Couples and small households want raclette at the table without bringing out a grill made for eight. When guests come, they want to join several small grills together rather than own a big one. We need a two-person raclette grill: food grills on top, and cheese melts in a small pan for each person. An idle pan needs a place of its own within the grill, not on the tablecloth. Everything that food touches comes off without tools for washing.

Grills are joined end to end by short link cords, and one mains cord feeds the whole row. Anyone can switch off their own grill while the others stay hot. The grill stands on a dining table among spilt drinks and spitting fat, for two hours at a time. Shops buy on price, so the cost aim counts as much as the size.

| Need | Target or limit |
|---|---|
| Yearly volume | 150,000 |
| Works cost, without cords | €12 or less |
| Supply | 230 V, 50 Hz |
| Mains and link cords | IEC 60320, 10 A, C13 at the grill's inlet |
| Grills in a row | 5 on one 10 A cord |
| Cheese slice lying flat in a pan | 60 × 60 mm |
| Melting a 40 g slice, grill hot | 8 min or less |
| Grill surface | 180 cm² or more |
| Body without pans and cords | 280 × 125 × 160 mm at most |
| Depth with pans in | 250 mm at most |
| Mass without cords | 1.3 kg at most |
| Press on the grill surface | 20 N anywhere |
| Spatula in a hand-held pan | 10 N anywhere in the bowl |
| Pull to draw out a filled pan | 2 N or less |
| Stands on a slope of | 10° |
| Safety | IEC 60335-2-9, including use while covered |

The designer's answer:

## What five grills on one cord allow

Five grills share 10 A, so each may draw 2 A, or 460 W at 230 V. I take 400 W: 1.74 A each and 8.7 A for the row, or 9.1 A if every heater is 5 % strong. The cheese needs little of this. Warming 40 g by 60 K at about 3 J/gK takes 7 kJ, which over 8 minutes is 15 W a pan. Most of the heat can go to the plate.

The line to the next grill branches off ahead of the switch, so one grill can be off while the rest heat. A 10 A fuse protects it.

## One heater between plate and pans

Separate heaters for plate and pans would control each better, but would double the dearest bought part. One 6.5 mm tubular loop does both jobs. Its top is 5 mm below the plate's floor, and its underside is 20 mm above the pans' rims. About 470 mm of it is hot, so it runs at 400 W / (π × 0.65 × 47 cm²), or 4.2 W/cm².

## Pans side by side, with a post between

Two pans back to back, one from each long side, would need at least 70 mm each for a 60 mm slice with its walls and rim. That is 140 mm against a depth limit of 125. Side by side they fit, 139 mm apart.

Posts at the ends would fit the length too. But they take two boxes a storey instead of one, and bring the heater's hot legs down beside the inlet and outlet. A single post in the middle, 26 × 66 mm, hides both legs and parts the pans. It is two folded boxes of 0.8 mm stainless 430, one below the cooking shelf and one above.

## One pressing for shelf and parking place

The cooking shelf and the cover of the base are the same tray, drawn from 0.5 mm stainless 430, so one tool makes 300,000 a year. Idle pans park on the cover, shaded by the shelf, in a gap of 33 mm. The trays are 42 mm apart in height and the handles' guards are 35 mm across, so a parked handle clears a cooking one by 7 mm.

Each pan sits in a pocket 3 mm deep. A filled pan weighs about 1.5 N. With friction of 0.3, a front wall as steep as the other three, 48° from level, would need 1.5 × tan(48° + 17°) = 3.2 N, which is too much. The front is therefore a 20° ramp, which needs 1.1 N.

An empty pan balances on the shelf by only about 4 mm, so a nudge could drop it hot. A folded catch of 0.8 mm stainless, spot-welded to the tray's back edge, therefore hooks over each pan's far rim. It leaves 4 mm above the rim, enough to lift the pan out of its pocket, and lets it tip by no more than atan(4 / 92) = 2.5°. The catch's back stops the pan 2 mm behind its place, where the pocket alone would let it slide some 7 mm.

## A plate that lifts off

The plate holds about 90 cm³ of metal. In cast iron that is 0.65 kg, which would take the grill to about 1.6 kg. Die-cast aluminium A380 with a non-stick coating weighs 0.25 kg. The floor is 1.8 mm thick, and a skirt hides the loop from the side.

The plate lies loose on a folded carrier of 1.5 mm stainless. Two rails, 8 mm high and on edge, reach into the plate's corners. There they hold it sideways, and their sloped ends lead it home. The rails' tops end 44 mm from the plate's middle line. If it lay on them, 12 N on the very edge of its border would lift the far side. So a prop at each end runs on under the skirt's corner and carries the plate at least 49 mm out, which takes 2.4 × 49 / (53 − 49) = 29 N to lift. The rails' tops stay 0.5 mm clear of the floor.

## Pans held by a cool grip

The pan is 2 mm aluminium 5052, drawn 11 mm deep inside. Its far wall leans 50° so that cheese slides out. A 28 mm tang carries a phenolic handle, which doesn't soften near the heat. With 10 N at the far edge of the bowl, the bending moment at the handle's mouth is 10 × 154 = 1,540 Nmm. Only 65 MPa is guaranteed for this alloy once the coating oven has softened it. Beads 1.5 mm deep would give the tang a section modulus of 20 mm³ and 77 MPa. Two beads 2.8 mm deep give it 37 mm³ and 42 MPa. The handle has a belly under its neck, deep enough to take them.

## Keeping the wiring cool and dry

The base is a tub of flame-retardant PBT-GF30. Above it are an air gap and the bright cover, whose edge laps 9 mm down over the base's lip and sheds spills outside. Silicone grommets seal the heater's legs and the cut-out's sleeve. The legs are unheated below the flange, and the grommets sit 60 mm lower. I estimate 150 to 180 °C there, to be measured.

A thermostat would hold the plate steadier, but costs a part, a knob and wiring. I leave it out and let the temperature settle where losses equal 400 W. For a covered grill, a one-shot 228 °C cut-out sits under the shelf.

A galvanised steel bracket under the cover ties the metal stack to the base and carries the earth stud.

## Tools that pay at 150,000 a year

- Columns, carrier, catches, flange and bracket come from progressive dies. Threads in the columns and bracket are tapped in drawn collars, which saves nuts on the stack's screws.
- Trays and pans are blanked, drawn, trimmed and pierced, so their corners are round and the walls of pockets and bowls slope.
- The base is injection moulded with a slide at each end for the openings. The plate is die-cast and the handle moulded; both need draft.
- The rubber feet are compression moulded.
- Heater, inlet, outlet, switch, fuse holder, cut-out, grommets, leads and screws are bought. The panel parts snap in.

## Built from the bracket up

1. Spot-weld two catches to each tray. Fit the earth stud and terminal to the bracket. Lay on the cover and push in the grommets.
2. Screw the cut-out into the lower column, and fix the column from below.
3. Add shelf and upper column, driving the screws through holes in its top.
4. Lay on the carrier. Push the heater, with its flange welded on, down through the grommets and screw it from above.
5. Snap feet and electrical parts into the base. Press the leads into their combs and connect them.
6. Join stack and base with four screws from below, then test earth, insulation and power.
7. Fit the handles, lay on the plate and slide in the pans.

## Check against the brief

- **Volume:** the processes suit 150,000 a year; cycle times and tool life are still to be worked out.
- **Cost:** open until parts, tools and labour are priced against the €12. The shared tray, single heater, missing thermostat and nickel-free stainless serve it.
- **Supply and cords:** met in rating and fit, by a 230 V heater, a C14 inlet and a matching 10 A outlet; the inlet's heat is open.
- **Five in a row:** to be tested. The row draws 8.7 A of the 10 A, but the first grill's fuse holder must carry up to 9.1 A for two hours without overheating.
- **Slice:** met; the flat floor is 72 × 74 mm.
- **Melting time:** to be tested.
- **Grill surface:** met, 200 cm² inside the border; the ribbed field takes up about 147 cm² of it.
- **Body:** met, 247 × 110 × 144 mm over rocker, ledge, catches and ribs.
- **Depth with pans:** met, 225 mm.
- **Mass:** about 1.2 kg by estimate; to be weighed.
- **20 N on the grill surface:** not yet met by calculation. On the border's edge it stays below the 29 N that lifts the far side. At a corner it bends the rail to 20 × 109 / 16 = 136 MPa, and also twists the rail and the foot of the carrier's post and bends the columns' thin toes. Taken as a free strip, the foot sees 3 × 20 × 117 / (16 × 1.5²) = 195 MPa of shear, more than 430 bears without yielding. It must be widened or stiffened before the test, and the toes worked out.
- **10 N in a pan:** met by calculation in the tang, which sees 1,540 / 37 = 42 MPa of a guaranteed 65. The handle's mouth takes about 1,540 / 15 = 100 N from the tang and is to be tested.
- **Pull:** met by calculation, 1.1 N.
- **Slope:** met. Even with all the mass at plate height and the pans pulling it 6 mm forward, it tips at atan(34 / 144) = 13°.
- **Safety:** to be tested. I expect the covered plate to reach about 290 °C before the cut-out opens, and a covered trial must confirm the rating.
- **Washing:** met; plate and pans, all that food touches, come off by hand.
- **Spills:** to be tested. The last grill's outlet is open and live, even when switched off; a cap for it isn't in the model yet and must be added.

The weak spots, which the buyer hasn't agreed to yet:

- There is no thermostat, switching is single-pole, and a blown fuse also cuts off the grills further along the row.
- The C14 inlet is a cold-condition coupler, so its pins must be measured. Above 70 °C they need shielding, or the buyer's leave for a hot-condition inlet.
- More than about 29 N on the very edge of the plate's border lifts the far side.
- A380 contains copper, and a coating wears. Before release the plate needs a low-copper alloy such as EN AC-44300, or proof that it is safe for food when worn.
- An empty pan balances on the shelf by only about 4 mm, an estimate to be tested. The catch holds it only when it is pushed home. If a nudge drops it, the handle must get lighter or the catch's hook longer. On a bare table it rests on its guard, tilted about 2°.
- The trays' edges are polished, not hemmed.

design.py (build123d, millimetres) builds the pieces and their assembly, and ends with product, the parts list, where each made piece names the folder of its shop programs. Its other words: bodies: what moves as one, the first standing still; joins: how the copies of a body hold; joints: a tree, each at 0 in the pose drawn; after: joints that move first; holds_by: the pair that keeps a setting, or hand, or load; loose: taken away before the rest moves; cables: drawn only; order: each copy with the way it comes from, and how far; show: about six seconds of the product at work; carries: the load of its use; yearly: how many are made in a year; spec: the ratings, loads, sizes and flows of such a product; turn: leaves its place by turning.

FILE: design.py
"""Two-person raclette grill, 230 V 400 W, with an outlet that feeds the next grill."""
from math import radians, tan

from build123d import *


# Outline of plate, shelf and cover, and heights above the table
LENGTH, DEPTH, CORNER = 241, 106, 8
FOOT_H, LEDGE_Z, COVER_Z, SHELF_Z, COLUMN_Z, PLATE_Z, HEIGHT = 5, 43, 52.5, 94.5, 113, 124.5, 143
DRAFT = 1

# Cooking shelf and base cover: the same tray, with a pocket for each pan
SEAM = 0.3  # the cover lies on the base's lip, and its edge stops just short of the ledge
TRAY_T, TRAY_H, TRAY_EDGE_R, PAN_X = 0.5, COVER_Z - LEDGE_Z - SEAM, 1.5, 69.5
POCKET_L, POCKET_W, POCKET_CORNER, POCKET_H, POCKET_TAPER, POCKET_R = 92, 97, 6, 3, 42, 2
RAMP = 20  # the pocket's front wall rises so gently that a pan slides out over it
CATCH_T, CATCH_R, CATCH_W, CATCH_OUT, CATCH_L, CATCH_ROOM = 0.8, 1, 30, 2, 8, 4  # the room is above the pan's rim

# Pan, about the middle of its rim; the far wall lies flatter, to slide the cheese out
PAN_T, PAN_H, PAN_L, PAN_W, PAN_CORNER = 2, 13, 89, 100, 10
BOWL_L, BOWL_W, BOWL_TAPER, POUR_TAPER = 83, 94, 10, 50
BOWL_CORNER, BOWL_R = 8, 2 * PAN_T  # the least radii that this sheet draws to
TANG_W, TANG_FLARE, BEAD_X, BEAD_FROM, BEAD_R, BEAD_H = 28, 20, 7.7, -58.5, 3, 2.8
TANG_END, TANG_CORNER, TANG_HOLE_D = -127, 1.5, 2.7
PAN_Y, PAN_Z, PAN_TILT, PAN_DRAW = 3, SHELF_Z - POCKET_H + PAN_H, 3.5, 110

# Handle, about the same point
NECK_Y, GUARD_Y, HOLLOW_Y, GRIP_END = -107, -131.5, -153, -172.5
GRIP_W, GRIP_T, GRIP_TOP, GRIP_CORNER, NECK_CORNER, GRIP_EDGE_R = 36, 6.5, 2.5, 3, 1.6, 1.2
GUARD_D, GUARD_T, GUARD_RIM, HOLLOW_D, HOLLOW_H = 35, 3, 2, 30, 2.5
GRIP_WALL, BELLY_W, BELLY_H, SOCKET_PLAY, TIP_ROOM = 1.5, 31, 2.8, 0.2, 1.1
GRIP_SCREW_Y, GRIP_SCREW_Z, HEAD_ROOM, BRIDGE_L, STRAP_W = -121.5, -4.5, 6.5, 10, 10

# Grill plate; the ribs arch most in the middle
PLATE_H, SKIRT_DRAFT, BORDER_W, BORDER_R, WELL_H, WELL_CORNER, WELL_TAPER = HEIGHT - PLATE_Z, 1.2, 6, 1.5, 5, 5, 25
RIBS, RIB_PITCH, RIB_L, RIB_W, RIB_H, RIB_TAPER, RIB_CROWN = 20, 10.4, 72, 6.8, 4.2, 24, 1.6
PLATE_WALL, SKIRT_T, CORE_DRAFT, GROOVE_H, CAST_R = 1.8, 1.6, 2.5, 3, 0.8

# Columns, and what passes through them
COLUMN_W, COLUMN_L, COLUMN_T, COLUMN_R = 26, 66, 0.8, 1
UPPER_H, LOWER_H = COLUMN_Z - SHELF_Z, SHELF_Z - TRAY_T - COVER_Z
EYE_D, EYE_DROP, SLIT_X, SLIT_W, SLIT_DROP, SLIT_IN = 3.2, 11.5, 3.5, 1, 4.5, 3
LEG_X, LEG_HOLE_D, CUTOUT_Y, GROMMET_HOLE_D = 6, 7.2, -13, 8.5
TIE_X, TIE_Y, SEAT_Y, TOE_Y, DRIVER_D, COLLAR_H = 6, 26, 17, 21.5, 6.5, 1
M3, M3_CLEAR, M4, M4_CLEAR = 3, 3.4, 4, 4.5
LEGS = [(-LEG_X, 0), (LEG_X, 0)]
GROMMETS = [*LEGS, (0, CUTOUT_Y)]
TIES, SEATS = [[(x, y) for x in (-TIE_X, TIE_X) for y in (-reach, reach)] for reach in (TIE_Y, SEAT_Y)]  # screws at a tray, and at the carrier
TRAY_HOLES = [(GROMMET_HOLE_D, GROMMETS), (M3_CLEAR, TIES)]

# Heater, its flange and the plate's carrier
TUBE_D, TUBE_R, LOOP_X, LOOP_Y, HEATER_Z, LEG_H, PIN_L = 6.5, 11, 76, 24, 128, 84, 7
FLANGE_T, FLANGE_COLLAR, COLLAR_ROOM = 1, 1.3, 9
CARRIER_T, CARRIER_R, POST_W, RAIL_Y, SEAT_L, SEAT_CORNER = 1.5, 2.25, 16, 30.5, 54, 2
RAIL_X, RAIL_H, SPLAY, LEAD_IN, REST_X, REST_W, REST_Y, REST_PLAY = 97.5, 8, 18, 6, 55, 8, 20, 0.7
PROP_FROM, PROP_BACK, PROP_IN, PROP_END, PROP_H, RAIL_PLAY = 12, 20, 25, 29.5, 5, 0.5  # props: along the rails' splayed ends, from the bend
RAIL_TOP = HEIGHT - WELL_H - PLATE_WALL - COLUMN_Z - RAIL_PLAY
REST_TOP = HEATER_Z - TUBE_D / 2 - REST_PLAY - COLUMN_Z

# Base, about the middle of its underside
BASE_H, BASE_IN, BASE_TAPER, BASE_EDGE_R, LEDGE_H, LEDGE_OUT = LEDGE_Z - FOOT_H, 0.6, 3.5, 3, 1.5, 0.8
PANEL_X, PORT_Z, PAD_H, OUTLET_PAD_W = LENGTH / 2 - 0.5, 27, 28.5, 40
FOOT_X, FOOT_Y, FOOT_D = 107.5, 40, 15
WALL, LIP_H, LIP_PLAY, INLET_PAD_W, SWITCH_Y, FUSE_Y, STEM_D, BARB = 1.8, COVER_Z - TRAY_T - LEDGE_Z, 0.6, 80, -29, 28, 6, 0.7
BOSS_X, BOSS_Y, BOSS_D, BOSS_H, WEB_T, WEB_H = 14, 39.5, 13, 6, 1.1, 3
BOSSES = [(x, y) for x in (-BOSS_X, BOSS_X) for y in (-BOSS_Y, BOSS_Y)]
VENTS, VENT_X, VENT_PITCH, VENT_L, VENT_W = 6, 52, 8, 40, 2.5
BAY_X, BAY_Y, COMB_X, COMB_T, COMB_H = 28, 23, 68, 1.3, 15
LEAD_D, LANES, LANE_PITCH, LANE_W, LANE_H = 2.4, 5, 8, 2.2, 7  # each slot pinches its lead
OUTLET_HOLE, INLET_HOLE, SWITCH_HOLE = (32.5, 25), (27.5, 20), (13, 19.2)  # for IEC 60320 sheet F, C14 and a 19 x 13 rocker
FUSE_HOLE_D, FUSE_HOLE_FLAT = 12.7, 12  # for a 5 x 20 panel fuse holder, which the flat keeps from turning
PADS, PAD_LOW = [(-1, OUTLET_PAD_W), (1, INLET_PAD_W)], PORT_Z - FOOT_H - PAD_H / 2

# Bracket between cover and base
BRACKET_W, BRACKET_T, BRACKET_R, BRACKET_Y, BRACKET_END = 40, 1, 1.5, 32, 45.5
BRACKET_CORNER, BRACKET_COLLAR, STUD_Y, STUD_L = 3, 1.2, 14, 8
BRACKET_Z = FOOT_H + BOSS_H
BRACKET_H = COVER_Z - TRAY_T - BRACKET_Z

# Bought electrical parts
POLES = {"L": (-7, 1), "N": (7, 1), "E": (0, -3)}  # IEC 60320 outlet: live and neutral 14 apart, earth 4 off their line
TAB_W, TAB_T, TAB_L, BEZEL_T, PORT_DEPTH, SWITCH_DEPTH, SWITCH_PITCH, ROCK = 4.8, 0.8, 8, 2, 18, 12, 7, 12
CUTOUT_AF, CUTOUT_H, CUTOUT_STUD, CUTOUT_TAIL, FUSE_DEPTH, FUSE_TAB_Y = 10, 8, 5, 44, 22, 3.5
WASHER_T, RING_T, RING_L, BARREL_R = 0.5, 0.8, 14, 2.2
GROMMET_BORE, GROMMET_D, GROMMET_RIM = 6, 11.5, 2

LOW = (Align.CENTER, Align.CENTER, Align.MIN)
HIGH = (Align.CENTER, Align.CENTER, Align.MAX)


def outline(inset):
    """The body's plan, so far inside its edge."""
    with BuildSketch(mode=Mode.PRIVATE) as plan:
        RectangleRounded(LENGTH - 2 * inset, DEPTH - 2 * inset, CORNER - inset)
    return plan.sketch


def level(part, z):
    """The edges that lie flat at a height."""
    return part.edges().filter_by(lambda e: all(abs((e @ u).Z - z) < 1e-4 for u in (0, 0.4, 1)))


def strip(points, t, r):
    """The section of a sheet, t thick, bent with inside radius r along its middle line."""
    with BuildSketch(mode=Mode.PRIVATE) as section:
        with BuildLine():
            FilletPolyline(*points, radius=r + t / 2)
        trace(line_width=t)
    return section.sketch


def arch(half, t, r):
    """Such a section, from the right half of its middle line."""
    return strip([(-u, v) for u, v in half[::-1]] + half, t, r)


def holes(*sets):
    """Round holes, from pairs of a diameter and its places."""
    with BuildSketch(mode=Mode.PRIVATE) as pattern:
        for d, places in sets:
            with Locations(*places):
                Circle(d / 2)
    return pattern.sketch


def collars(places, z, d, t, h):
    """Holes with a collar drawn out of the sheet, from its face at z; a negative h points down."""
    extrude(Pos(Z=z) * holes((d + t, places)), h, dir=(0, 0, 1))
    extrude(Pos(Z=z) * holes((d, places)), max(t, abs(h)), both=True, mode=Mode.SUBTRACT)


def grill_rib(crown):
    with BuildPart() as rib:
        with BuildSketch():
            RectangleRounded(RIB_W, RIB_L, 3)
        extrude(amount=RIB_H + crown + 0.2, taper=RIB_TAPER)
        with BuildSketch(Plane.YZ):
            with BuildLine():
                arch = ThreePointArc((-RIB_L / 2, RIB_H), (0, RIB_H + crown), (RIB_L / 2, RIB_H))
                Polyline(arch @ 0, (-RIB_L / 2, 0), (RIB_L / 2, 0), arch @ 1)
            make_face()
        extrude(amount=RIB_W, both=True, mode=Mode.INTERSECT)
        fillet(rib.faces().sort_by(Axis.Z)[-1].edges(), 0.6)
    return rib.part


def make_grill_plate():
    floor, under = PLATE_H - WELL_H, PLATE_H - WELL_H - PLATE_WALL
    shift = 2 * PLATE_WALL * tan(radians(45 - WELL_TAPER / 2))  # keeps the wall even along the slopes
    places = [(k - (RIBS - 1) / 2) * RIB_PITCH for k in range(RIBS)]
    ribs = [Pos(x, 0, floor) * grill_rib(RIB_CROWN * (1 - (2 * x / RIBS / RIB_PITCH) ** 2)) for x in places]
    with BuildPart() as plate:
        extrude(outline(0), PLATE_H, taper=SKIRT_DRAFT)  # the skirt has draft
        with BuildSketch(Plane.XY.offset(PLATE_H)):
            RectangleRounded(LENGTH - 2 * BORDER_W, DEPTH - 2 * BORDER_W, WELL_CORNER)
        extrude(amount=-WELL_H, taper=WELL_TAPER, mode=Mode.SUBTRACT)
        fillet(level(plate, PLATE_H), BORDER_R)
        add(ribs)
        fillet(level(plate, floor), CAST_R)
        with BuildPart(mode=Mode.SUBTRACT) as room:  # the skirt's hollow, up into border and ribs
            extrude(outline(SKIRT_T), under + WELL_H, taper=CORE_DRAFT)
            with BuildSketch(Plane.XY.offset(under + WELL_H)):
                RectangleRounded(LENGTH - 2 * BORDER_W + shift, DEPTH - 2 * BORDER_W + shift, WELL_CORNER + shift / 2)
            extrude(amount=-WELL_H, taper=WELL_TAPER, mode=Mode.SUBTRACT)
            with BuildSketch(Plane.XY.offset(under)):
                with GridLocations(RIB_PITCH, 0, RIBS, 1):
                    SlotOverall(RIB_L - shift, RIB_W - shift, rotation=90)
            extrude(amount=GROOVE_H, taper=RIB_TAPER)
            fillet(level(room, under) + level(room, under + GROOVE_H) + level(room, under + WELL_H), CAST_R)
    return plate.part


def pocket():
    """A pan's place in a tray, with the ramp at its front."""
    x, y, wall, ramp = POCKET_L / 2, POCKET_W / 2, POCKET_H * tan(radians(POCKET_TAPER)), POCKET_H / tan(radians(RAMP))
    with BuildPart() as room:
        with BuildSketch(Plane.YZ):
            Polygon((y, 0), (-y, 0), (ramp - y, -POCKET_H), (y - wall, -POCKET_H), align=None)
        extrude(amount=POCKET_L, both=True)
        with BuildSketch(Plane.XZ):
            Polygon((x, 0), (-x, 0), (wall - x, -POCKET_H), (x - wall, -POCKET_H), align=None)
        extrude(amount=POCKET_W, both=True, mode=Mode.INTERSECT)
        fillet(room.edges() - level(room, 0) - level(room, -POCKET_H), POCKET_CORNER)
    return room.part


def tray_form(height):
    """The solid whose top and sides are a tray's outer face."""
    room = pocket()
    with BuildPart() as form:
        extrude(outline(0), -height)
        fillet(level(form, 0), TRAY_EDGE_R)
        with GridLocations(2 * PAN_X, 0, 2, 1):
            add(room, mode=Mode.SUBTRACT)
        lips = [edge for wire in form.faces().sort_by(Axis.Z)[-1].inner_wires() for edge in wire.edges()]
        fillet(lips + level(form, -POCKET_H), POCKET_R)
    return form.part


def make_tray():
    """Cooking shelf and base cover."""
    with BuildPart() as tray:
        add(tray_form(TRAY_H))
        offset(amount=-TRAY_T, openings=tray.faces().sort_by(Axis.Z)[0])
        extrude(holes(*TRAY_HOLES), -TRAY_T, mode=Mode.SUBTRACT)
    return tray.part


def make_catch():
    """Welded to a tray's back edge, it steps out behind a pan's far rim and hooks over it, with room to lift the pan from its pocket."""
    t, y, step = CATCH_T, (DEPTH + CATCH_T) / 2, -TRAY_EDGE_R
    back, top = y + CATCH_OUT, PAN_H - POCKET_H + CATCH_ROOM + t / 2
    hook = [(y, 1 - TRAY_H), (y, step), (back, step + CATCH_OUT), (back, top), (back - CATCH_L, top)]
    with BuildPart() as catch:
        extrude(Plane.YZ * strip(hook, t, CATCH_R), CATCH_W / 2, both=True)
        fillet(catch.edges().filter_by(Axis.Z).sort_by(Axis.Y)[:2], 3)
    return catch.part


def pan_form(skin):
    """The room above the pan's top face (skin 0) or above its underside (skin PAN_T)."""
    front, back, floor = TANG_END - 25, PAN_W / 2 + 25, PAN_T - PAN_H - skin

    def slope(at, way, taper, drop):
        """Top and foot of a wall that leaves the rim at `at`; way is the side on which the rim lies."""
        top = at + way * skin * tan(radians(45 - taper / 2))
        return [(top, -skin), (top - way * drop * tan(radians(taper)), -skin - drop)]

    with BuildPart() as form:
        with Locations((0, (front + back) / 2, -skin)):
            Box(PAN_L + 50, back - front, 20 + skin, align=LOW)
        with BuildPart() as bowl:
            with BuildSketch(Plane.YZ):
                Polygon(*slope(-BOWL_W / 2, -1, BOWL_TAPER, PAN_H - PAN_T), *slope(BOWL_W / 2, 1, POUR_TAPER, PAN_H - PAN_T)[::-1], align=None)
            extrude(amount=PAN_L, both=True)
            with BuildSketch(Plane.XZ):
                Polygon(*slope(-BOWL_L / 2, -1, BOWL_TAPER, PAN_H), *slope(BOWL_L / 2, 1, BOWL_TAPER, PAN_H)[::-1], align=None)
            extrude(amount=PAN_W, both=True, mode=Mode.INTERSECT)
            fillet(bowl.edges() - level(bowl, -skin) - level(bowl, floor), BOWL_CORNER + skin)
            fillet(level(bowl, floor), BOWL_R + skin)
        for x in (-BEAD_X, BEAD_X):  # the beads run on through the tang's end
            middle = Plane((x, (BEAD_FROM + TANG_END - 10) / 2, BEAD_R - BEAD_H), x_dir=(0, 1, 0))
            with BuildSketch(middle):
                SlotCenterToCenter(BEAD_FROM - TANG_END + 10, 2 * (BEAD_R + skin))
                split(bisect_by=Plane.XZ)
            revolve(axis=Axis(middle.origin, (0, 1, 0)))
        rim = form.faces().filter_by(Plane.XY).sort_by(Axis.Z)[-2]
        *beads, lip = rim.inner_wires().sort_by(SortBy.LENGTH)
        fillet(lip.edges(), BOWL_R + PAN_T - skin)
        fillet([edge for bead in beads for edge in bead.edges()], BOWL_R - skin)
    return form.part


def pan_outline():
    with BuildSketch(mode=Mode.PRIVATE) as plan:
        RectangleRounded(PAN_L, PAN_W, PAN_CORNER)
        Rectangle(TANG_W, -TANG_END, align=(Align.CENTER, Align.MAX))
        fillet(plan.vertices().filter_by(lambda v: abs(v.X) < TANG_W and v.Y > TANG_END + 1), TANG_FLARE)
        fillet(plan.vertices().group_by(Axis.Y)[0], TANG_CORNER)
    return plan.sketch


def make_pan():
    under, over = pan_form(PAN_T), pan_form(0)
    with BuildPart() as pan:
        extrude(pan_outline(), PAN_H + 1, both=True)
        add(under, mode=Mode.INTERSECT)
        add(over, mode=Mode.SUBTRACT)
        with Locations((0, GRIP_SCREW_Y)):
            Hole(TANG_HOLE_D / 2)
    return pan.part


def handle_body():
    """The handle before it is cored out: grip, the belly under its neck, finger guard and thumb hollow."""
    mid = GRIP_TOP - GRIP_T / 2
    with BuildPart() as body:
        with BuildSketch(Plane.XY.offset(mid)) as plan:
            with Locations((0, (NECK_Y + GRIP_END) / 2)):
                Rectangle(GRIP_W, NECK_Y - GRIP_END)
            fillet(plan.vertices().group_by(Axis.Y)[-1], NECK_CORNER)
            fillet(plan.vertices().group_by(Axis.Y)[0], GRIP_CORNER)
        for way in (1, -1):
            extrude(plan.sketch, way * GRIP_T / 2, taper=DRAFT)
        fillet(level(body, GRIP_TOP), GRIP_EDGE_R)
        fillet(level(body, GRIP_TOP - GRIP_T), GRIP_EDGE_R)
        with BuildSketch(Plane.XY.offset(mid)) as belly:
            with Locations((0, (NECK_Y + GUARD_Y) / 2)):
                Rectangle(BELLY_W, NECK_Y - GUARD_Y)
        extrude(belly.sketch, -GRIP_T / 2 - BELLY_H, taper=DRAFT)
        fillet(level(body, GRIP_TOP - GRIP_T - BELLY_H), GRIP_EDGE_R)
        add(hollow_ball(0), mode=Mode.SUBTRACT)
        with BuildSketch(Plane((0, GUARD_Y, mid))) as section:
            Polygon((0, -GUARD_T / 2), (GUARD_D / 2, -GUARD_RIM / 2), (GUARD_D / 2, GUARD_RIM / 2), (0, GUARD_T / 2), align=None)
            fillet(section.vertices().group_by(Axis.X)[-1], 0.9)
        revolve(section.sketch.face(), Axis((0, 0, mid), (0, 1, 0)))
        fillet(body.edges(Select.NEW).filter_by_position(Axis.Z, mid, GRIP_TOP), 0.6)
    return body.part


def hollow_ball(skin):
    """The ball that forms the thumb hollow, or the wall under it."""
    r = (HOLLOW_D**2 / 4 + HOLLOW_H**2) / (2 * HOLLOW_H)
    return Pos(0, HOLLOW_Y, GRIP_TOP - HOLLOW_H + r) * Sphere(r + skin, rotation=(90, 0, 0), mode=Mode.PRIVATE)


def handle_bays():
    """Cored from below, to keep it light: the grip, and the socket's floor but for a bridge at its mouth and a strap for the screw."""
    under, start, end = GRIP_TOP - GRIP_T, GRIP_END + GRIP_WALL, GUARD_Y - GUARD_T / 2 - 0.3
    with BuildPart() as bays:
        with BuildSketch(Plane.XY.offset(under)):
            with Locations((0, (start + end) / 2)):
                RectangleRounded(GRIP_W - 2 * GRIP_WALL - 1, end - start, 1.5)
        extrude(amount=GRIP_T - GRIP_WALL, taper=DRAFT)
        add(hollow_ball(GRIP_WALL), mode=Mode.SUBTRACT)
        with BuildSketch(Plane.XY.offset(under - BELLY_H)):
            with Locations((0, (TANG_END + NECK_Y - BRIDGE_L) / 2)), GridLocations((TANG_W + STRAP_W) / 2 - 1, 0, 2, 1):
                RectangleRounded((TANG_W - STRAP_W) / 2 - 1, NECK_Y - BRIDGE_L - TANG_END, 1.5)
        extrude(amount=BELLY_H - under - PAN_T, taper=DRAFT)
        with Locations((0, GRIP_SCREW_Y, GRIP_SCREW_Z)):
            Cylinder(M3_CLEAR / 2, -PAN_T - GRIP_SCREW_Z, align=LOW)
            Cylinder(HEAD_ROOM / 2, GRIP_SCREW_Z - under + BELLY_H, align=HIGH)
    return bays.part


def handle_socket(length):
    """The closed slot for the tang, from its far end: grooves for the beads in its floor, and one for the screw's tip in its roof."""
    with BuildPart() as socket:
        with BuildSketch(Plane.XZ.offset(SOCKET_PLAY - TANG_END)) as section:
            with Locations((-BEAD_X, BEAD_R - BEAD_H), (BEAD_X, BEAD_R - BEAD_H)):
                Circle(BEAD_R + PAN_T + SOCKET_PLAY)
            split(bisect_by=Plane.XZ)
            with Locations((0, -PAN_T)):
                Rectangle(TANG_W + 2 * SOCKET_PLAY, PAN_T + SOCKET_PLAY, align=(Align.CENTER, Align.MIN))
            fillet(section.vertices().filter_by(lambda v: abs(v.Y + PAN_T) < 1e-4 and abs(v.X) < TANG_W / 2), BOWL_R - PAN_T)
            Rectangle(M3_CLEAR, TIP_ROOM, align=(Align.CENTER, Align.MIN))
        extrude(amount=-length)
    return socket.part


def make_handle():
    body, bays, socket = handle_body(), handle_bays(), handle_socket(NECK_Y - TANG_END + 1)
    with BuildPart() as handle:
        add(body)
        add([bays, socket], mode=Mode.SUBTRACT)
    return handle.part


def make_column(height):
    """A box folded down from its top face; each end wall turns in to a toe that is screwed to the tray below."""
    t, r, bend = COLUMN_T, COLUMN_R, COLUMN_T + COLUMN_R
    x, y, top, toe = (COLUMN_W - t) / 2, (COLUMN_L - t) / 2, -t / 2, t / 2 - height
    with BuildPart() as column:
        extrude(Plane.XZ * arch([(x, top), (x, -height)], t, r), COLUMN_L / 2 - bend, both=True)
        extrude(Plane.YZ * arch([(y, top), (y, toe), (TOE_Y, toe)], t, r), COLUMN_W / 2 - bend, both=True)  # toes
        with Locations((0, 0, -bend)), GridLocations(0, 2 * y, 1, 2):
            Box(COLUMN_W, t, height - 2 * bend, align=HIGH)
        extrude(holes((LEG_HOLE_D, LEGS)), -t, mode=Mode.SUBTRACT)
    return column.part

def make_upper_column():
    """The screws of its toes are put in and driven through holes in its top, which the carrier then covers."""
    with BuildPart() as column:
        add(make_column(UPPER_H))
        with BuildSketch(Plane.XZ.offset(COLUMN_L / 2)):
            with Locations((0, -EYE_DROP)):
                Circle(EYE_D / 2)
            with GridLocations(2 * SLIT_X, 0, 2, 1):
                SlotOverall(2 * SLIT_DROP, SLIT_W, rotation=90)
        extrude(amount=-SLIT_IN, mode=Mode.SUBTRACT)
        extrude(holes((DRIVER_D, TIES)), -COLUMN_T, mode=Mode.SUBTRACT)
        extrude(holes((M3_CLEAR, TIES)), -UPPER_H, mode=Mode.SUBTRACT)
        collars(SEATS, -COLUMN_T, M3, COLUMN_T, -COLLAR_H)  # tapped
    return column.part


def make_lower_column():
    """Tapped in its top for the shelf's screws and the cut-out, and in its toes for the cover's screws."""
    with BuildPart() as column:
        add(make_column(LOWER_H))
        collars(TIES, -COLUMN_T, M3, COLUMN_T, -COLLAR_H)
        collars(TIES, COLUMN_T - LOWER_H, M3, COLUMN_T, COLLAR_H)
        collars([(0, CUTOUT_Y)], 0, M4, COLUMN_T, COLLAR_H)
    return column.part

def make_carrier():
    """Two rails on edge bear the plate, by props under its skirt's corners; their splayed ends slope to lead it home into its corners, and four rests catch the heater if it sags."""
    t, r, low = CARRIER_T, CARRIER_R, RAIL_TOP - RAIL_H
    with BuildPart() as carrier:
        extrude(Plane.YZ * strip([(0, t / 2), (RAIL_Y, t / 2), (RAIL_Y, low)], t, r), POST_W / 2, both=True)
        rail = [(-RAIL_X - SPLAY, RAIL_Y + SPLAY), (-RAIL_X, RAIL_Y), (RAIL_X, RAIL_Y), (RAIL_X + SPLAY, RAIL_Y + SPLAY)]
        extrude(Pos(Z=low) * strip(rail, t, r), RAIL_H, dir=(0, 0, 1))
        chamfer(level(carrier, RAIL_TOP).filter_by(lambda e: abs(e.center().X) > RAIL_X + SPLAY - t), LEAD_IN)
        rest = strip([(REST_Y, REST_TOP - t / 2), (RAIL_Y, REST_TOP - t / 2), (RAIL_Y, low)], t, r)
        for x in (-REST_X, REST_X):
            extrude(Plane.YZ.offset(x) * rest, REST_W / 2, both=True)
        top = PLATE_Z - COLUMN_Z
        for way in (-1, 1):  # props
            with BuildSketch(Plane((way * RAIL_X, RAIL_Y, 0), x_dir=(way, 1, 0), z_dir=(1, -way, 0))):
                Polygon((PROP_FROM, low + 1), (PROP_BACK, top - PROP_H), (PROP_END, top - PROP_H), (PROP_END, top), (PROP_IN, top), (PROP_IN, low + 1), align=None)
            extrude(amount=t / 2, both=True)
        mirror(about=Plane.XZ)
        with BuildSketch():
            RectangleRounded(COLUMN_W, SEAT_L, SEAT_CORNER)
        extrude(amount=t)
        extrude(holes((COLLAR_ROOM, LEGS), (M3_CLEAR, SEATS)), t, mode=Mode.SUBTRACT)
    return carrier.part


def make_flange():
    """Its two collars point away from the heater's bends, and are welded round its cold legs."""
    with BuildPart() as flange:
        with BuildSketch():
            RectangleRounded(COLUMN_W, SEAT_L, SEAT_CORNER)
            add(holes((M3_CLEAR, SEATS)), mode=Mode.SUBTRACT)
        extrude(amount=FLANGE_T)
        collars(LEGS, 0, TUBE_D, FLANGE_T, -FLANGE_COLLAR)
    return flange.part


def make_bracket():
    """Carries the metal stack and takes the earth stud; the base's screws draw its tapped feet onto the bosses."""
    t, top = BRACKET_T, BRACKET_H - BRACKET_T / 2
    with BuildPart() as bracket:
        extrude(Plane.YZ * arch([(BRACKET_Y, top), (BRACKET_Y, t / 2), (BRACKET_END, t / 2)], t, BRACKET_R), BRACKET_W / 2, both=True)
        fillet(bracket.edges().filter_by(Axis.Z).filter_by(lambda e: abs(e.center().Y) > BOSS_Y), BRACKET_CORNER)
        extrude(Pos(Z=BRACKET_H) * holes(*TRAY_HOLES, (M4, [(0, STUD_Y)])), -t, mode=Mode.SUBTRACT)
        collars(BOSSES, t, M4, t, BRACKET_COLLAR)
    return bracket.part


def base_room():
    """The inside of the base, before bosses and ribs."""
    inset, reach = BASE_IN + WALL, BASE_H - LEDGE_H
    with BuildPart() as room:
        extrude(Pos(Z=reach) * outline(inset), WALL - reach, taper=BASE_TAPER)
        fillet(level(room, WALL), BASE_EDGE_R - WALL)
        rise = LEDGE_H + LIP_H
        extrude(Pos(Z=reach + rise) * outline(inset - rise * tan(radians(DRAFT))), -rise, taper=DRAFT)
        for way, width in PADS:  # even panels behind the pads
            with BuildSketch(Plane.XY.offset(reach)):
                with Locations((way * (LENGTH / 2 - inset - 5), 0)):
                    Rectangle(10, width - 2 * WALL)
            extrude(amount=PAD_LOW + 1 - reach, taper=0.6)
    return room.part


def keyed_round(play):
    """The fuse holder's hole, or its barrel with so much play."""
    with BuildSketch(mode=Mode.PRIVATE) as section:
        Circle(FUSE_HOLE_D / 2 - play)
        split(bisect_by=Plane.XZ.offset(FUSE_HOLE_FLAT - FUSE_HOLE_D / 2 - play), keep=Keep.BOTTOM)
    return section.sketch


def base_windows():
    """Openings for outlet, inlet, switch and fuse holder."""
    with BuildPart() as windows:
        for way, y, size in ((-1, 0, OUTLET_HOLE), (1, 0, INLET_HOLE), (1, SWITCH_Y, SWITCH_HOLE)):
            with Locations((way * PANEL_X, y, PORT_Z - FOOT_H)):
                Box(4 * WALL, *size)
        extrude(Pos(Z=-FOOT_H) * FUSE.location * keyed_round(0), 2 * WALL, both=True)
    return windows.part


def base_body():
    """The base's outer form: tub, ledge, lip and pads."""
    reach = BASE_H - LEDGE_H
    with BuildPart() as body:
        extrude(Pos(Z=reach) * outline(BASE_IN), -reach, taper=BASE_TAPER)
        fillet(level(body, 0), BASE_EDGE_R)
        extrude(Pos(Z=BASE_H) * outline(-LEDGE_OUT), -LEDGE_H, taper=10)
        extrude(Pos(Z=BASE_H) * outline(TRAY_T + LIP_PLAY), LIP_H, taper=DRAFT)
        fillet(level(body, BASE_H + LIP_H), 0.3)
        for way, width in PADS:
            with Locations((way * (PANEL_X - 3), 0, PAD_LOW)):
                Box(6, width, reach - PAD_LOW, align=LOW)
    return body.part


def wire_guides():
    """Four combs hold each lead in a slot of its own; walls between the inner two keep the slack off the bracket and its bosses."""
    with BuildPart() as guides:
        with BuildSketch():
            with Locations(*[(way * x, 0) for way in (-1, 1) for x in (BAY_X, COMB_X)]):
                Rectangle(COMB_T, 2 * BAY_Y + COMB_T)
            with GridLocations(0, 2 * BAY_Y, 1, 2):
                Rectangle(2 * BAY_X, COMB_T)
        extrude(amount=COMB_H, taper=DRAFT / 2)
        with BuildSketch(Plane.YZ):
            with Locations((0, COMB_H)), GridLocations(LANE_PITCH, 0, LANES, 1):
                Trapezoid(LANE_W, LANE_H, 90 - DRAFT / 2, rotation=180, align=(Align.CENTER, Align.MIN))
                RegularPolygon(LANE_W, 4)  # lead-in
        extrude(amount=COMB_X + COMB_T, both=True, mode=Mode.SUBTRACT)
    return guides.part


def make_base():
    body, room, windows, guides = base_body(), base_room(), base_windows(), wire_guides()
    with BuildPart() as base:
        add(body)
        add([room, windows], mode=Mode.SUBTRACT)
        with Locations((0, 0, WALL)), Locations(*BOSSES):  # wells for the screws
            Cone(BOSS_D / 2, BOSS_D / 2 - 0.1, BOSS_H - WALL, align=LOW)
        with BuildSketch(Plane.XY.offset(WALL - 0.5)):  # ribs tie them to the walls
            with GridLocations(2 * BOSS_X, 0, 2, 1):
                Rectangle(WEB_T, DEPTH - 4 * WALL)
        extrude(amount=WEB_H + 0.5, taper=DRAFT)
        add(Pos(Z=WALL) * guides)
        roots = level(base, WALL).filter_by_position(Axis.Y, -BOSS_Y - BOSS_D / 2, BOSS_Y + BOSS_D / 2)
        fillet(roots.filter_by_position(Axis.X, -COMB_X - COMB_T, COMB_X + COMB_T), WALL / 4)
        with Locations(*BOSSES):
            Cone(BOSS_D / 2 - WALL + 0.1, BOSS_D / 2 - WALL, BOSS_H - WALL, align=LOW, mode=Mode.SUBTRACT)
            Hole(M4_CLEAR / 2, BOSS_H)
        with BuildSketch():  # vents and the feet's holes
            with GridLocations(2 * VENT_X, 0, 2, 1), GridLocations(VENT_PITCH, 0, VENTS, 1):
                SlotOverall(VENT_L, VENT_W, rotation=90)
            with GridLocations(2 * FOOT_X, 2 * FOOT_Y, 2, 2):
                Circle(STEM_D / 2)
        extrude(amount=WALL, mode=Mode.SUBTRACT)
    return base.part


def make_foot():
    stem, barb = STEM_D / 2, STEM_D / 2 + BARB
    with BuildPart() as foot:
        with BuildSketch(Plane.XZ) as section:
            plug = [(stem, 0), (stem, WALL), (barb, WALL), (barb, WALL + 0.6), (stem - 0.8, WALL + 3), (0, WALL + 3)]
            Polygon((0, -FOOT_H), (FOOT_D / 2 - 1, -FOOT_H), (FOOT_D / 2, 0), *plug, align=None)
            fillet(section.vertices().group_by(Axis.Y)[0].sort_by(Axis.X)[-1], 1.5)
        revolve(axis=Axis.Z)
    return foot.part


# Bought parts: their outsides only


def make_heater():
    """The legs, unheated from the flange down, splay into the loop, which leaves the flange's screws open from above."""
    with BuildPart() as heater:
        with BuildLine() as path:
            FilletPolyline((LEG_X, 0, -LEG_H), (LEG_X, 0, 0), (LEG_X + LOOP_Y, LOOP_Y, 0), (LOOP_X, LOOP_Y, 0), radius=TUBE_R)
            ThreePointArc((LOOP_X, LOOP_Y), (LOOP_X + LOOP_Y, 0), (LOOP_X, -LOOP_Y))
            Line((LOOP_X, -LOOP_Y), (0, -LOOP_Y))
        with BuildSketch(Plane((LEG_X, 0, -LEG_H))):
            Circle(TUBE_D / 2)
        sweep(path=path.line)
        with Locations((LEG_X, 0, -LEG_H)):  # ceramic bead, pin and tab
            Cylinder(2.6, 4, align=HIGH)
            Cylinder(1.25, PIN_L + 1, align=HIGH)
        with Locations((LEG_X, 0, -LEG_H - PIN_L)):
            Box(TAB_T, TAB_W, TAB_L, align=HIGH)
        mirror(about=Plane.YZ)
    return heater.part


def panel_unit(hole, bezel, depth, tabs):
    """A snap-in body behind the panel's face z = 0, with a catch on two sides and tabs at its back."""
    w, h = hole[0] - 0.2, hole[1] - 0.2
    with BuildPart() as unit:
        Box(w, h, depth, align=HIGH)
        with BuildSketch():
            RectangleRounded(*bezel, 1)
        extrude(amount=BEZEL_T)
        with BuildSketch(Plane.XZ):
            Polygon((w / 2, -WALL - 0.4), (w / 2, -WALL - 7), (w / 2 + 0.7, -WALL - 0.4), align=None)
            mirror(about=Plane.YZ)
        extrude(amount=3, both=True)
        with Locations((0, 0, -depth)), Locations(*tabs):
            Box(TAB_W, TAB_T, TAB_L, align=HIGH)
    return unit.part


def coupler(w, h):
    """The six-sided outline of an IEC 60320 coupler, earth side down."""
    with BuildSketch(mode=Mode.PRIVATE) as face:
        Rectangle(w, h)
        chamfer(face.vertices().group_by(Axis.Y)[0], h / 4)
        fillet(face.vertices(), 1.5)
    return face.sketch


def make_outlet():
    with BuildPart() as outlet:
        add(panel_unit(OUTLET_HOLE, (OUTLET_PAD_W, PAD_H), PORT_DEPTH, POLES.values()))
        with BuildSketch(Plane.XY.offset(BEZEL_T)):
            add(coupler(27.5, 20.5))
            add(coupler(23, 16), mode=Mode.SUBTRACT)
            with Locations(*POLES.values()):
                Rectangle(2.4, 5.5)
        extrude(amount=-17, mode=Mode.SUBTRACT)
    return outlet.part


def make_inlet():
    with BuildPart() as inlet:
        add(panel_unit(INLET_HOLE, (30.5, 23), PORT_DEPTH, POLES.values()))
        extrude(Pos(Z=BEZEL_T) * coupler(24.4, 16.4), -17, mode=Mode.SUBTRACT)
        for pole, (x, y) in POLES.items():
            with Locations((x, y, -15)):
                Box(2, 4, 15 if pole == "E" else 12, align=LOW)
    return inlet.part


def make_switch_body():
    with BuildPart() as body:
        add(panel_unit(SWITCH_HOLE, (15, 21), SWITCH_DEPTH, [(0, k * SWITCH_PITCH) for k in (-1, 0, 1)]))
        with Locations((0, 0, BEZEL_T)):
            Box(10.4, 17, 5, align=HIGH, mode=Mode.SUBTRACT)
        Cylinder(1, 11, rotation=(0, 90, 0))
    return body.part


def make_rocker():
    """Lit by the neon lamp inside; its underside meets the body's floor at each end of its swing."""
    lift = 7.5 * tan(radians(ROCK))
    with BuildPart() as rocker:
        with BuildSketch(Plane.YZ):
            Polygon((0, -2.9), (7.5, lift - 3.06), (7.5, 3.8), (0, 3), (-7.5, 3.8), (-7.5, lift - 3.06), align=None)
            Circle(1.05, mode=Mode.SUBTRACT)
        extrude(amount=5, both=True)
    return rocker.part


def make_fuse_holder():
    """The slotted cap unlocks with a screwdriver and brings the fuse out with it."""
    r = FUSE_HOLE_D / 2 - 0.1
    with BuildPart() as holder:
        extrude(keyed_round(0.1), -FUSE_DEPTH, dir=(0, 0, 1))
        Cylinder(7.5, BEZEL_T + 1, align=LOW)
        with Locations((0, 0, BEZEL_T + 1)):
            Box(8, 1.2, 1.5, align=HIGH, mode=Mode.SUBTRACT)
        with BuildSketch(Plane.XZ):
            Polygon((r - 0.5, -WALL - 0.4), (r - 0.5, -WALL - 7), (r + 0.6, -WALL - 0.4), align=None)
            mirror(about=Plane.YZ)
        extrude(amount=1.5, both=True)
        with Locations((0, 0, -FUSE_DEPTH)), GridLocations(0, 2 * FUSE_TAB_Y, 1, 2):
            Box(TAB_W, TAB_T, TAB_L, align=HIGH)
    return holder.part


def make_cutout():
    """Potted in a hexagon case, so that nothing live is bare; its two leads leave in a sleeve as thick as a heater leg."""
    with BuildPart() as cutout:
        with BuildSketch():
            RegularPolygon(CUTOUT_AF / 2, 6, major_radius=False)
        extrude(amount=-CUTOUT_H)
        Cylinder(M4 / 2, CUTOUT_STUD, align=LOW)
        Cylinder(TUBE_D / 2, CUTOUT_H + CUTOUT_TAIL, align=HIGH)
    return cutout.part


def make_grommet():
    """Keeps spills out of the base. Its groove takes cover and bracket; what passes through stretches its bore and presses it into their hole."""
    groove = TRAY_T + BRACKET_T
    with BuildPart() as grommet:
        Cylinder(GROMMET_HOLE_D / 2, groove, align=HIGH)
        with Locations((0, 0, 0), (0, 0, -groove - GROMMET_RIM)):
            Cylinder(GROMMET_D / 2, GROMMET_RIM, align=LOW)
        fillet(level(grommet, GROMMET_RIM) + level(grommet, -groove - GROMMET_RIM), 1.5)
        Hole(GROMMET_BORE / 2)
    return grommet.part


def make_washer():
    with BuildPart() as washer:
        Cylinder(4, WASHER_T, align=LOW)
        Hole(2.15)
    return washer.part


def make_ring_terminal():
    with BuildPart() as ring:
        with BuildSketch():
            Circle(4)
            Rectangle(RING_L, 3, align=(Align.MIN, Align.CENTER))
            Circle(2.15, mode=Mode.SUBTRACT)
        extrude(amount=RING_T)
        with Locations((RING_L - 3.5, 0, BARREL_R + 0.1)):
            Cylinder(BARREL_R, 7, rotation=(0, 90, 0))
    return ring.part


def make_stud():
    with BuildPart() as stud:
        Cylinder(M4 / 2, STUD_L, align=LOW)
        chamfer(level(stud, STUD_L), 0.45)
    return stud.part


def make_nut():
    with BuildPart() as nut:
        with BuildSketch():
            RegularPolygon(3.5, 6, major_radius=False)
            Circle(M4 / 2, mode=Mode.SUBTRACT)
        extrude(amount=3.2)
    return nut.part


def make_screw(d, length, head_d, head_h):
    with BuildPart() as screw:
        Cylinder(head_d / 2, head_h, align=LOW)
        fillet(level(screw, head_h), head_h / 2)
        Cylinder(d / 2, length, align=HIGH)
        chamfer(level(screw, -length), 0.4)
        with Locations((0, 0, head_h)), PolarLocations(0, 2, angular_range=180):
            Box(d, d / 5, head_h / 2, align=HIGH, mode=Mode.SUBTRACT)
    return screw.part


# Places
UP = Rot(180, 0, 0)
PANS = [Pos(x, PAN_Y, PAN_Z) for x in (-PAN_X, PAN_X)]
OUTLET = Plane((-PANEL_X, 0, PORT_Z), x_dir=(0, -1, 0), z_dir=(-1, 0, 0))
INLET = Plane((PANEL_X, 0, PORT_Z), x_dir=(0, 1, 0), z_dir=(1, 0, 0))
SWITCH = Plane((PANEL_X, SWITCH_Y, PORT_Z), x_dir=(0, 1, 0), z_dir=(1, 0, 0))
FUSE = Plane((PANEL_X, FUSE_Y, PORT_Z), x_dir=(0, 1, 0), z_dir=(1, 0, 0))
CUTOUT = Plane((0, CUTOUT_Y, SHELF_Z - TRAY_T - COLUMN_T))  # at the shelf, where the upper column brings down the heat of loop and plate
EARTH = Plane((0, STUD_Y, BRACKET_Z + BRACKET_H - BRACKET_T), x_dir=(1, 0, 0), z_dir=(0, 0, -1))

if __name__ == "__main__":
    tray, catch, pan, handle, foot = make_tray(), make_catch(), make_pan(), make_handle(), make_foot()
    grommet, column_screw, base_screw, grip_screw = make_grommet(), make_screw(M3, 6, 5.6, 2.4), make_screw(M4, 6, 8, 3.1), make_screw(M3, 5, 5.6, 2.4)
    assembly = Compound(children=[
        Pos(Z=FOOT_H) * make_base(),  # Base-1
        *[Pos(Z=FOOT_H) * place * foot for place in GridLocations(2 * FOOT_X, 2 * FOOT_Y, 2, 2)],  # Foot
        Pos(Z=BRACKET_Z) * make_bracket(),  # Bracket-1
        Pos(Z=COVER_Z) * tray,  # Tray-1
        Pos(Z=SHELF_Z) * tray,  # Tray-2
        *[Pos(x, 0, z) * catch for z in (COVER_Z, SHELF_Z) for x in (-PAN_X, PAN_X)],  # Catch
        Pos(Z=SHELF_Z - TRAY_T) * make_lower_column(),  # Lower column-1
        Pos(Z=COLUMN_Z) * make_upper_column(),  # Upper column-1
        *[Pos(x, y, COVER_Z) * grommet for x, y in GROMMETS],  # Grommet
        Pos(Z=COLUMN_Z) * make_carrier(),  # Plate carrier-1
        Pos(Z=COLUMN_Z + CARRIER_T) * make_flange(),  # Heater flange-1
        Pos(Z=HEATER_Z) * make_heater(),  # Heater-1
        Pos(Z=PLATE_Z) * make_grill_plate(),  # Grill plate-1
        *[place * pan for place in PANS],  # Pan
        *[place * handle for place in PANS],  # Handle
        *[place * Pos(0, GRIP_SCREW_Y, GRIP_SCREW_Z) * UP * grip_screw for place in PANS],  # Handle screw
        *[Pos(x, y, EARTH.origin.Z) * UP * column_screw for x, y in TIES],  # Column screw
        *[Pos(x, y, SHELF_Z + COLUMN_T) * column_screw for x, y in TIES],  # Column screw
        *[Pos(x, y, COLUMN_Z + CARRIER_T + FLANGE_T) * column_screw for x, y in SEATS],  # Column screw
        *[Pos(x, y, BRACKET_Z - WALL) * UP * base_screw for x, y in BOSSES],  # Base screw
        OUTLET.location * make_outlet(),  # Outlet-1
        INLET.location * make_inlet(),  # Inlet-1
        FUSE.location * make_fuse_holder(),  # Fuse holder-1
        SWITCH.location * make_switch_body(),  # Switch body-1
        SWITCH.location * Rot(X=ROCK) * make_rocker(),  # Switch rocker-1
        CUTOUT.location * make_cutout(),  # Thermal cut-out-1
        EARTH.location * Pos(Z=-BRACKET_T) * make_stud(),  # Earth stud-1
        EARTH.location * make_ring_terminal(),  # Earth terminal-1
        EARTH.location * Pos(Z=RING_T) * make_washer(),  # Lock washer-1
        EARTH.location * Pos(Z=RING_T + WASHER_T) * make_nut(),  # Nut-1
    ])


def lead(colour, *points, sleeve="silicone"):
    """A heat-resistant lead of 1.0 mm2. Its insulated push-on terminals are not drawn; two leads on one tab share a crimp"""
    p = [Vector(point) for point in points]
    ways = [(p[min(k + 1, len(p) - 1)] - p[max(k - 1, 0)]).normalized() for k in range(len(p))]
    return {"d": LEAD_D, "finish": f"{colour} {sleeve}", "through": [["frame", tuple(at), tuple(way)] for at, way in zip(p, ways)]}


def tab(unit, tip, way=(0, 0, -1)):
    """A tab's tip, and the point straight out from it where its lead begins to bend."""
    return [unit.from_local_coords(Vector(tip) + Vector(way) * out) for out in (0, 6)]


def lane(number, way):
    """Where a lead lies in the two combs on one side, from the middle outward; the slots count from the front."""
    y, z = (number - (LANES + 1) / 2) * LANE_PITCH, FOOT_H + WALL + COMB_H - LANE_H + LEAD_D / 2
    return [(way * (x + out), y, z) for x in (BAY_X, COMB_X) for out in (-2, 2)]


inlet = {pole: tab(INLET, (-x, y, -PORT_DEPTH - TAB_L)) for pole, (x, y) in POLES.items()}
outlet = {pole: tab(OUTLET, (x, y, -PORT_DEPTH - TAB_L)) for pole, (x, y) in POLES.items()}
supply, load, lamp = [tab(SWITCH, (0, k * SWITCH_PITCH, -SWITCH_DEPTH - TAB_L)) for k in (1, 0, -1)]
cutout = [tab(CUTOUT, (way * LEAD_D / 2, 0, -CUTOUT_H - CUTOUT_TAIL)) for way in (-1, 1)]
heater = [tab(Plane.XY.offset(HEATER_Z), (x, y, -LEG_H - PIN_L - TAB_L)) for x, y in LEGS]
fuse_in, fuse_out = [tab(FUSE, (0, y, -FUSE_DEPTH - TAB_L)) for y in (FUSE_TAB_Y, -FUSE_TAB_Y)]
earth = tab(EARTH, (RING_L, 0, BARREL_R), (1, 0, 0))

UPWARD, DOWNWARD = [0, 0, 1], [0, 0, -1]
copies = lambda name, count, after=0: [f"{name}-{after + k + 1}" for k in range(count)]
SWITCH_NAME = "snap-in rocker switch with neon lamp, 250 V 6 A, 19 x 13"

product = {
    "name": "Two-person raclette grill",
    "yearly": 150000,
    "pieces": {
        "Base": {"folder": "base", "material": "PBT-GF30 V0", "finish": "black plastic"},
        "Foot": {"folder": "foot", "material": "rubber EPDM", "finish": "black rubber"},
        "Bracket": {"folder": "bracket", "material": "galvanised steel DX51D", "finish": "zinc steel"},
        "Tray": {"folder": "tray", "material": "stainless steel 430", "finish": "chrome"},
        "Catch": {"folder": "catch", "material": "stainless steel 430", "finish": "chrome"},
        "Lower column": {"folder": "lower_column", "material": "stainless steel 430", "finish": "chrome"},
        "Upper column": {"folder": "upper_column", "material": "stainless steel 430", "finish": "chrome"},

        "Plate carrier": {"folder": "carrier", "material": "stainless steel 430", "finish": "stainless steel"},
        "Heater flange": {"folder": "flange", "material": "stainless steel 304", "finish": "stainless steel"},
        "Grill plate": {"folder": "grill_plate", "material": "aluminium A380", "finish": "black paint"},
        "Pan": {"folder": "pan", "material": "aluminium 5052-H32", "finish": "black paint"},
        "Handle": {"folder": "handle", "material": "bakelite", "finish": "black plastic"},
        # A heater maker bends the heater to this loop; it is no stock shape
        "Heater": {"bought": "tubular heater 230 V 400 W, 6.5 mm, with cold legs and 4.8 mm tabs", "material": "stainless steel 304", "finish": "blackened steel", "grams": 95},
        "Outlet": {"bought": "snap-in appliance outlet IEC 60320 sheet F, 250 V 10 A", "material": "PA6 V0", "finish": "black plastic", "grams": 14},
        "Inlet": {"bought": "snap-in appliance inlet IEC 60320 C14, 250 V 10 A", "material": "PA6 V0", "finish": "black plastic", "grams": 9},
        "Fuse holder": {"bought": "snap-in touch-safe panel fuse holder with fuse 5 x 20 T 10 A H, 250 V", "material": "PBT-GF30 V0", "finish": "black plastic", "grams": 6},
        "Switch body": {"bought": SWITCH_NAME, "material": "PA6 V0", "finish": "black plastic", "grams": 4},
        "Switch rocker": {"bought": SWITCH_NAME, "material": "PC", "finish": "red plastic", "grams": 1},
        "Thermal cut-out": {"bought": "potted one-shot thermal cut-out, 250 V 10 A, 228 C, M4 stud, sleeved leads", "finish": "aluminium", "grams": 6,
                            "threads": [{"male": True, "d": M4, "pitch": 0.7, "from": [0, 0, 0], "to": [0, 0, CUTOUT_STUD]}]},
        "Grommet": {"bought": "silicone grommet, bore 6, for a hole of 8.5 in sheet of 1.5", "material": "silicone", "finish": "red rubber"},
        "Earth stud": {"bought": "STUD M4x8"},
        "Earth terminal": {"bought": "crimp ring terminal M4, 2.5 mm2", "material": "copper", "finish": "zinc steel", "grams": 0.8},  # tinned
        "Lock washer": {"bought": "toothed lock washer DIN 6797 A4.3", "material": "stainless spring steel 301", "finish": "stainless steel", "grams": 0.2},  # drawn flat
        "Nut": {"bought": "ISO4032 M4", "material": "stainless steel 304"},
        "Base screw": {"bought": "ISO7045 M4x6"},
        "Column screw": {"bought": "ISO7045 M3x6", "material": "stainless steel 304"},
        "Handle screw": {"bought": "thread-rolling pan head screw DIN 7500 C M3 x 5, A2", "material": "stainless steel 304", "finish": "stainless steel",
                         "threads": [{"male": True, "d": M3, "pitch": -0.5, "from": [0, 0, 0], "to": [0, 0, -5]}]},
    },
    "bodies": {
        "frame": ["Base-1"],
        "rocker": ["Switch rocker-1"],
        "plate": ["Grill plate-1"],
        "left pan": ["Pan-1", "Handle-1", "Handle screw-1"],
        "right pan": ["Pan-2", "Handle-2", "Handle screw-2"],
    },

    "joins": [
        ["Heater flange-1", "Heater-1", "weld"],  # laser, round the edge of each collar
        *[[f"Catch-{k + 1}", f"Tray-{k // 2 + 1}", "weld"] for k in range(4)],  # two spots each
        *[[unit, "Base-1", "snap"] for unit in ("Outlet-1", "Inlet-1", "Fuse holder-1", "Switch body-1", *copies("Foot", 4))],
        *[[grommet, "Bracket-1", "snap"] for grommet in copies("Grommet", 3)],
        ["Earth stud-1", "Bracket-1", "press"],  # self-clinching: its flush head, and the groove that the sheet flows into, are not drawn
    ],
    "joints": [
        {"name": "switch", "type": "hinge", "on": "frame", "moves": "rocker", "at": tuple(SWITCH.origin), "axis": [0, -1, 0], "range": [0, 2 * ROCK],
         "holds_by": ["Switch rocker-1", "Switch body-1"]},
        {"name": "plate off", "type": "slide", "on": "frame", "moves": "plate", "at": [0, 0, PLATE_Z], "axis": UPWARD, "range": [0, 40], "loose": True},
        # A pan lies loose and unguided; this is one way for the hand to draw it up the ramp and out
        *[{"name": side, "type": "turn-slide", "on": "frame", "moves": side, "at": [x, PAN_Y + PAN_W / 2, PAN_Z], "axis": [0, -1, 0.05], "about": [-1, 0, 0],
           "range": {"slide": [0, PAN_DRAW], "turn": [0, PAN_TILT]}, "after": {f"{side}.turn": PAN_TILT}, "loose": True, "holds_by": "hand"}
          for side, x in (("left pan", -PAN_X), ("right pan", PAN_X))],
    ],
    "cables": [  # the mains cord and the link cord plug in from outside and are left off
        # Through the fuse to the next grill, ahead of the switch, cut to length; earth by way of its own stud
        lead("brown", *inlet["L"], (80, 16, 31), *fuse_in[::-1]),
        lead("brown", *fuse_out, *lane(5, 1)[::-1], *lane(5, -1), *outlet["L"][::-1]),
        lead("blue", *inlet["N"], *lane(1, 1)[::-1], *lane(1, -1), *outlet["N"][::-1]),
        # The four leads that rise to the metal stack are 40 longer than drawn, for fitting; that slack folds into the walled bay
        lead("green", *inlet["E"], *lane(4, 1)[::-1], (14, 10, 18), (12, 16, 25), (25, 17, 36), *earth[::-1]),
        lead("green", *earth, (23, 12, 36), (12, 12, 29), (-2, 11, 16), *lane(4, -1), *outlet["E"][::-1]),
        # Fuse, switch, cut-out, heater, neutral; the switch's third tab returns its lamp
        lead("brown", *fuse_out, (74, 14, 30), (78, -2, 37), (84, -24, 37), *supply[::-1]),
        lead("brown", *load, (82, -14, 30), (77, -2, 21), *lane(3, 1)[::-1], (17, -3, 21), (16, -14, 24), (6, -17, 25), *cutout[1][::-1]),
        lead("brown", *cutout[0], (-8, -12, 23), (-10, -5, 18), *heater[0][::-1], sleeve="glass braid"),
        lead("blue", *heater[1], (3, -2, 13), (10, -9, 12), *lane(2, 1), (78, -12, 13), (85, -26, 15), *lamp[::-1], sleeve="glass braid"),
        lead("blue", *lamp, (85, -22, 21), (84, -12, 27), *inlet["N"][::-1]),
    ],
    "order": [
        # The metal stack is built from the bracket up; each storey is screwed tight before the next goes on
        {"put": ["Bracket-1"]},
        {"put": ["Earth stud-1"], "from": UPWARD, "travel": 12},
        *[{"put": [copy], "from": DOWNWARD, "travel": 45} for copy in ("Earth terminal-1", "Lock washer-1", "Nut-1")],
        {"group": "cover", "steps": [{"put": ["Tray-1"]}, {"put": copies("Catch", 2), "from": [0, 1, 0], "travel": 20}]},
        {"put": ["@cover"], "from": UPWARD, "travel": 20},
        {"put": copies("Grommet", 3), "from": UPWARD, "travel": 10},
        {"group": "column", "steps": [{"put": ["Lower column-1"]}, {"put": ["Thermal cut-out-1"], "from": DOWNWARD, "travel": 50}]},
        {"put": ["@column"], "from": UPWARD, "travel": 20},
        {"put": copies("Column screw", 4), "from": DOWNWARD, "travel": 50},
        {"group": "shelf", "steps": [{"put": ["Tray-2"]}, {"put": copies("Catch", 2, 2), "from": [0, 1, 0], "travel": 20}]},
        *[{"put": put, "from": UPWARD, "travel": 30} for put in (["@shelf"], ["Upper column-1"], copies("Column screw", 4, 4), ["Plate carrier-1"])],
        {"group": "heater", "steps": [{"put": ["Heater-1"]}, {"put": ["Heater flange-1"], "from": DOWNWARD, "travel": 95}]},
        {"put": ["@heater"], "from": UPWARD, "travel": 110},
        {"put": copies("Column screw", 4, 8), "from": UPWARD, "travel": 30},
        {"group": "base", "steps": [
            {"put": ["Base-1"]},
            {"put": copies("Foot", 4), "from": DOWNWARD, "travel": 10},
            {"put": ["Outlet-1"], "from": [-1, 0, 0], "travel": 35},
            {"put": ["Inlet-1", "Fuse holder-1"], "from": [1, 0, 0], "travel": 35},
            {"put": ["Switch body-1", "Switch rocker-1"], "from": [1, 0, 0], "travel": 30},
        ]},
        {"put": ["@base"], "from": DOWNWARD, "travel": 50},  # the leads are pressed into the combs and plugged on just before this step
        {"put": copies("Base screw", 4), "from": DOWNWARD, "travel": 20},
        {"put": ["Grill plate-1"], "from": UPWARD, "travel": 30},
        *[step for k in (1, 2) for step in (
            {"group": f"pan {k}", "steps": [
                {"put": [f"Pan-{k}"]},
                {"put": [f"Handle-{k}"], "from": [0, -1, 0], "travel": 30},
                {"put": [f"Handle screw-{k}"], "from": DOWNWARD, "travel": 15},
            ]},
            {"put": [f"@pan {k}"], "path": [[0, 0, POCKET_H + 0.5], [0, -PAN_DRAW, 0]]},
        )],
    ],
    "show": [
        {"move": {"switch": 2 * ROCK}, "seconds": 0.5},
        {"light": True, "seconds": 0.8},
        *[{"move": {f"{side}.{way}": to}, "seconds": seconds} for side in ("left pan", "right pan")
          for way, to, seconds in (("turn", PAN_TILT, 0.3), ("slide", PAN_DRAW, 1), ("slide", 0, 1), ("turn", 0, 0.3))],
    ],
    "spec": {
        "size": [245, None, HEIGHT], "grams": 1200, "volts": 230, "watts": 400, "hot": {"Heater-1": 680, "Grill plate-1": 240},  # the loop's heat; the legs run cold
        "loads": [{"on": f"Pan-{k}", "newtons": 10, "way": DOWNWARD} for k in (1, 2)],  # a spatula in the bowl
    },
    "carries": [{"on": ["Grill plate-1"], "newtons": 20}],
}
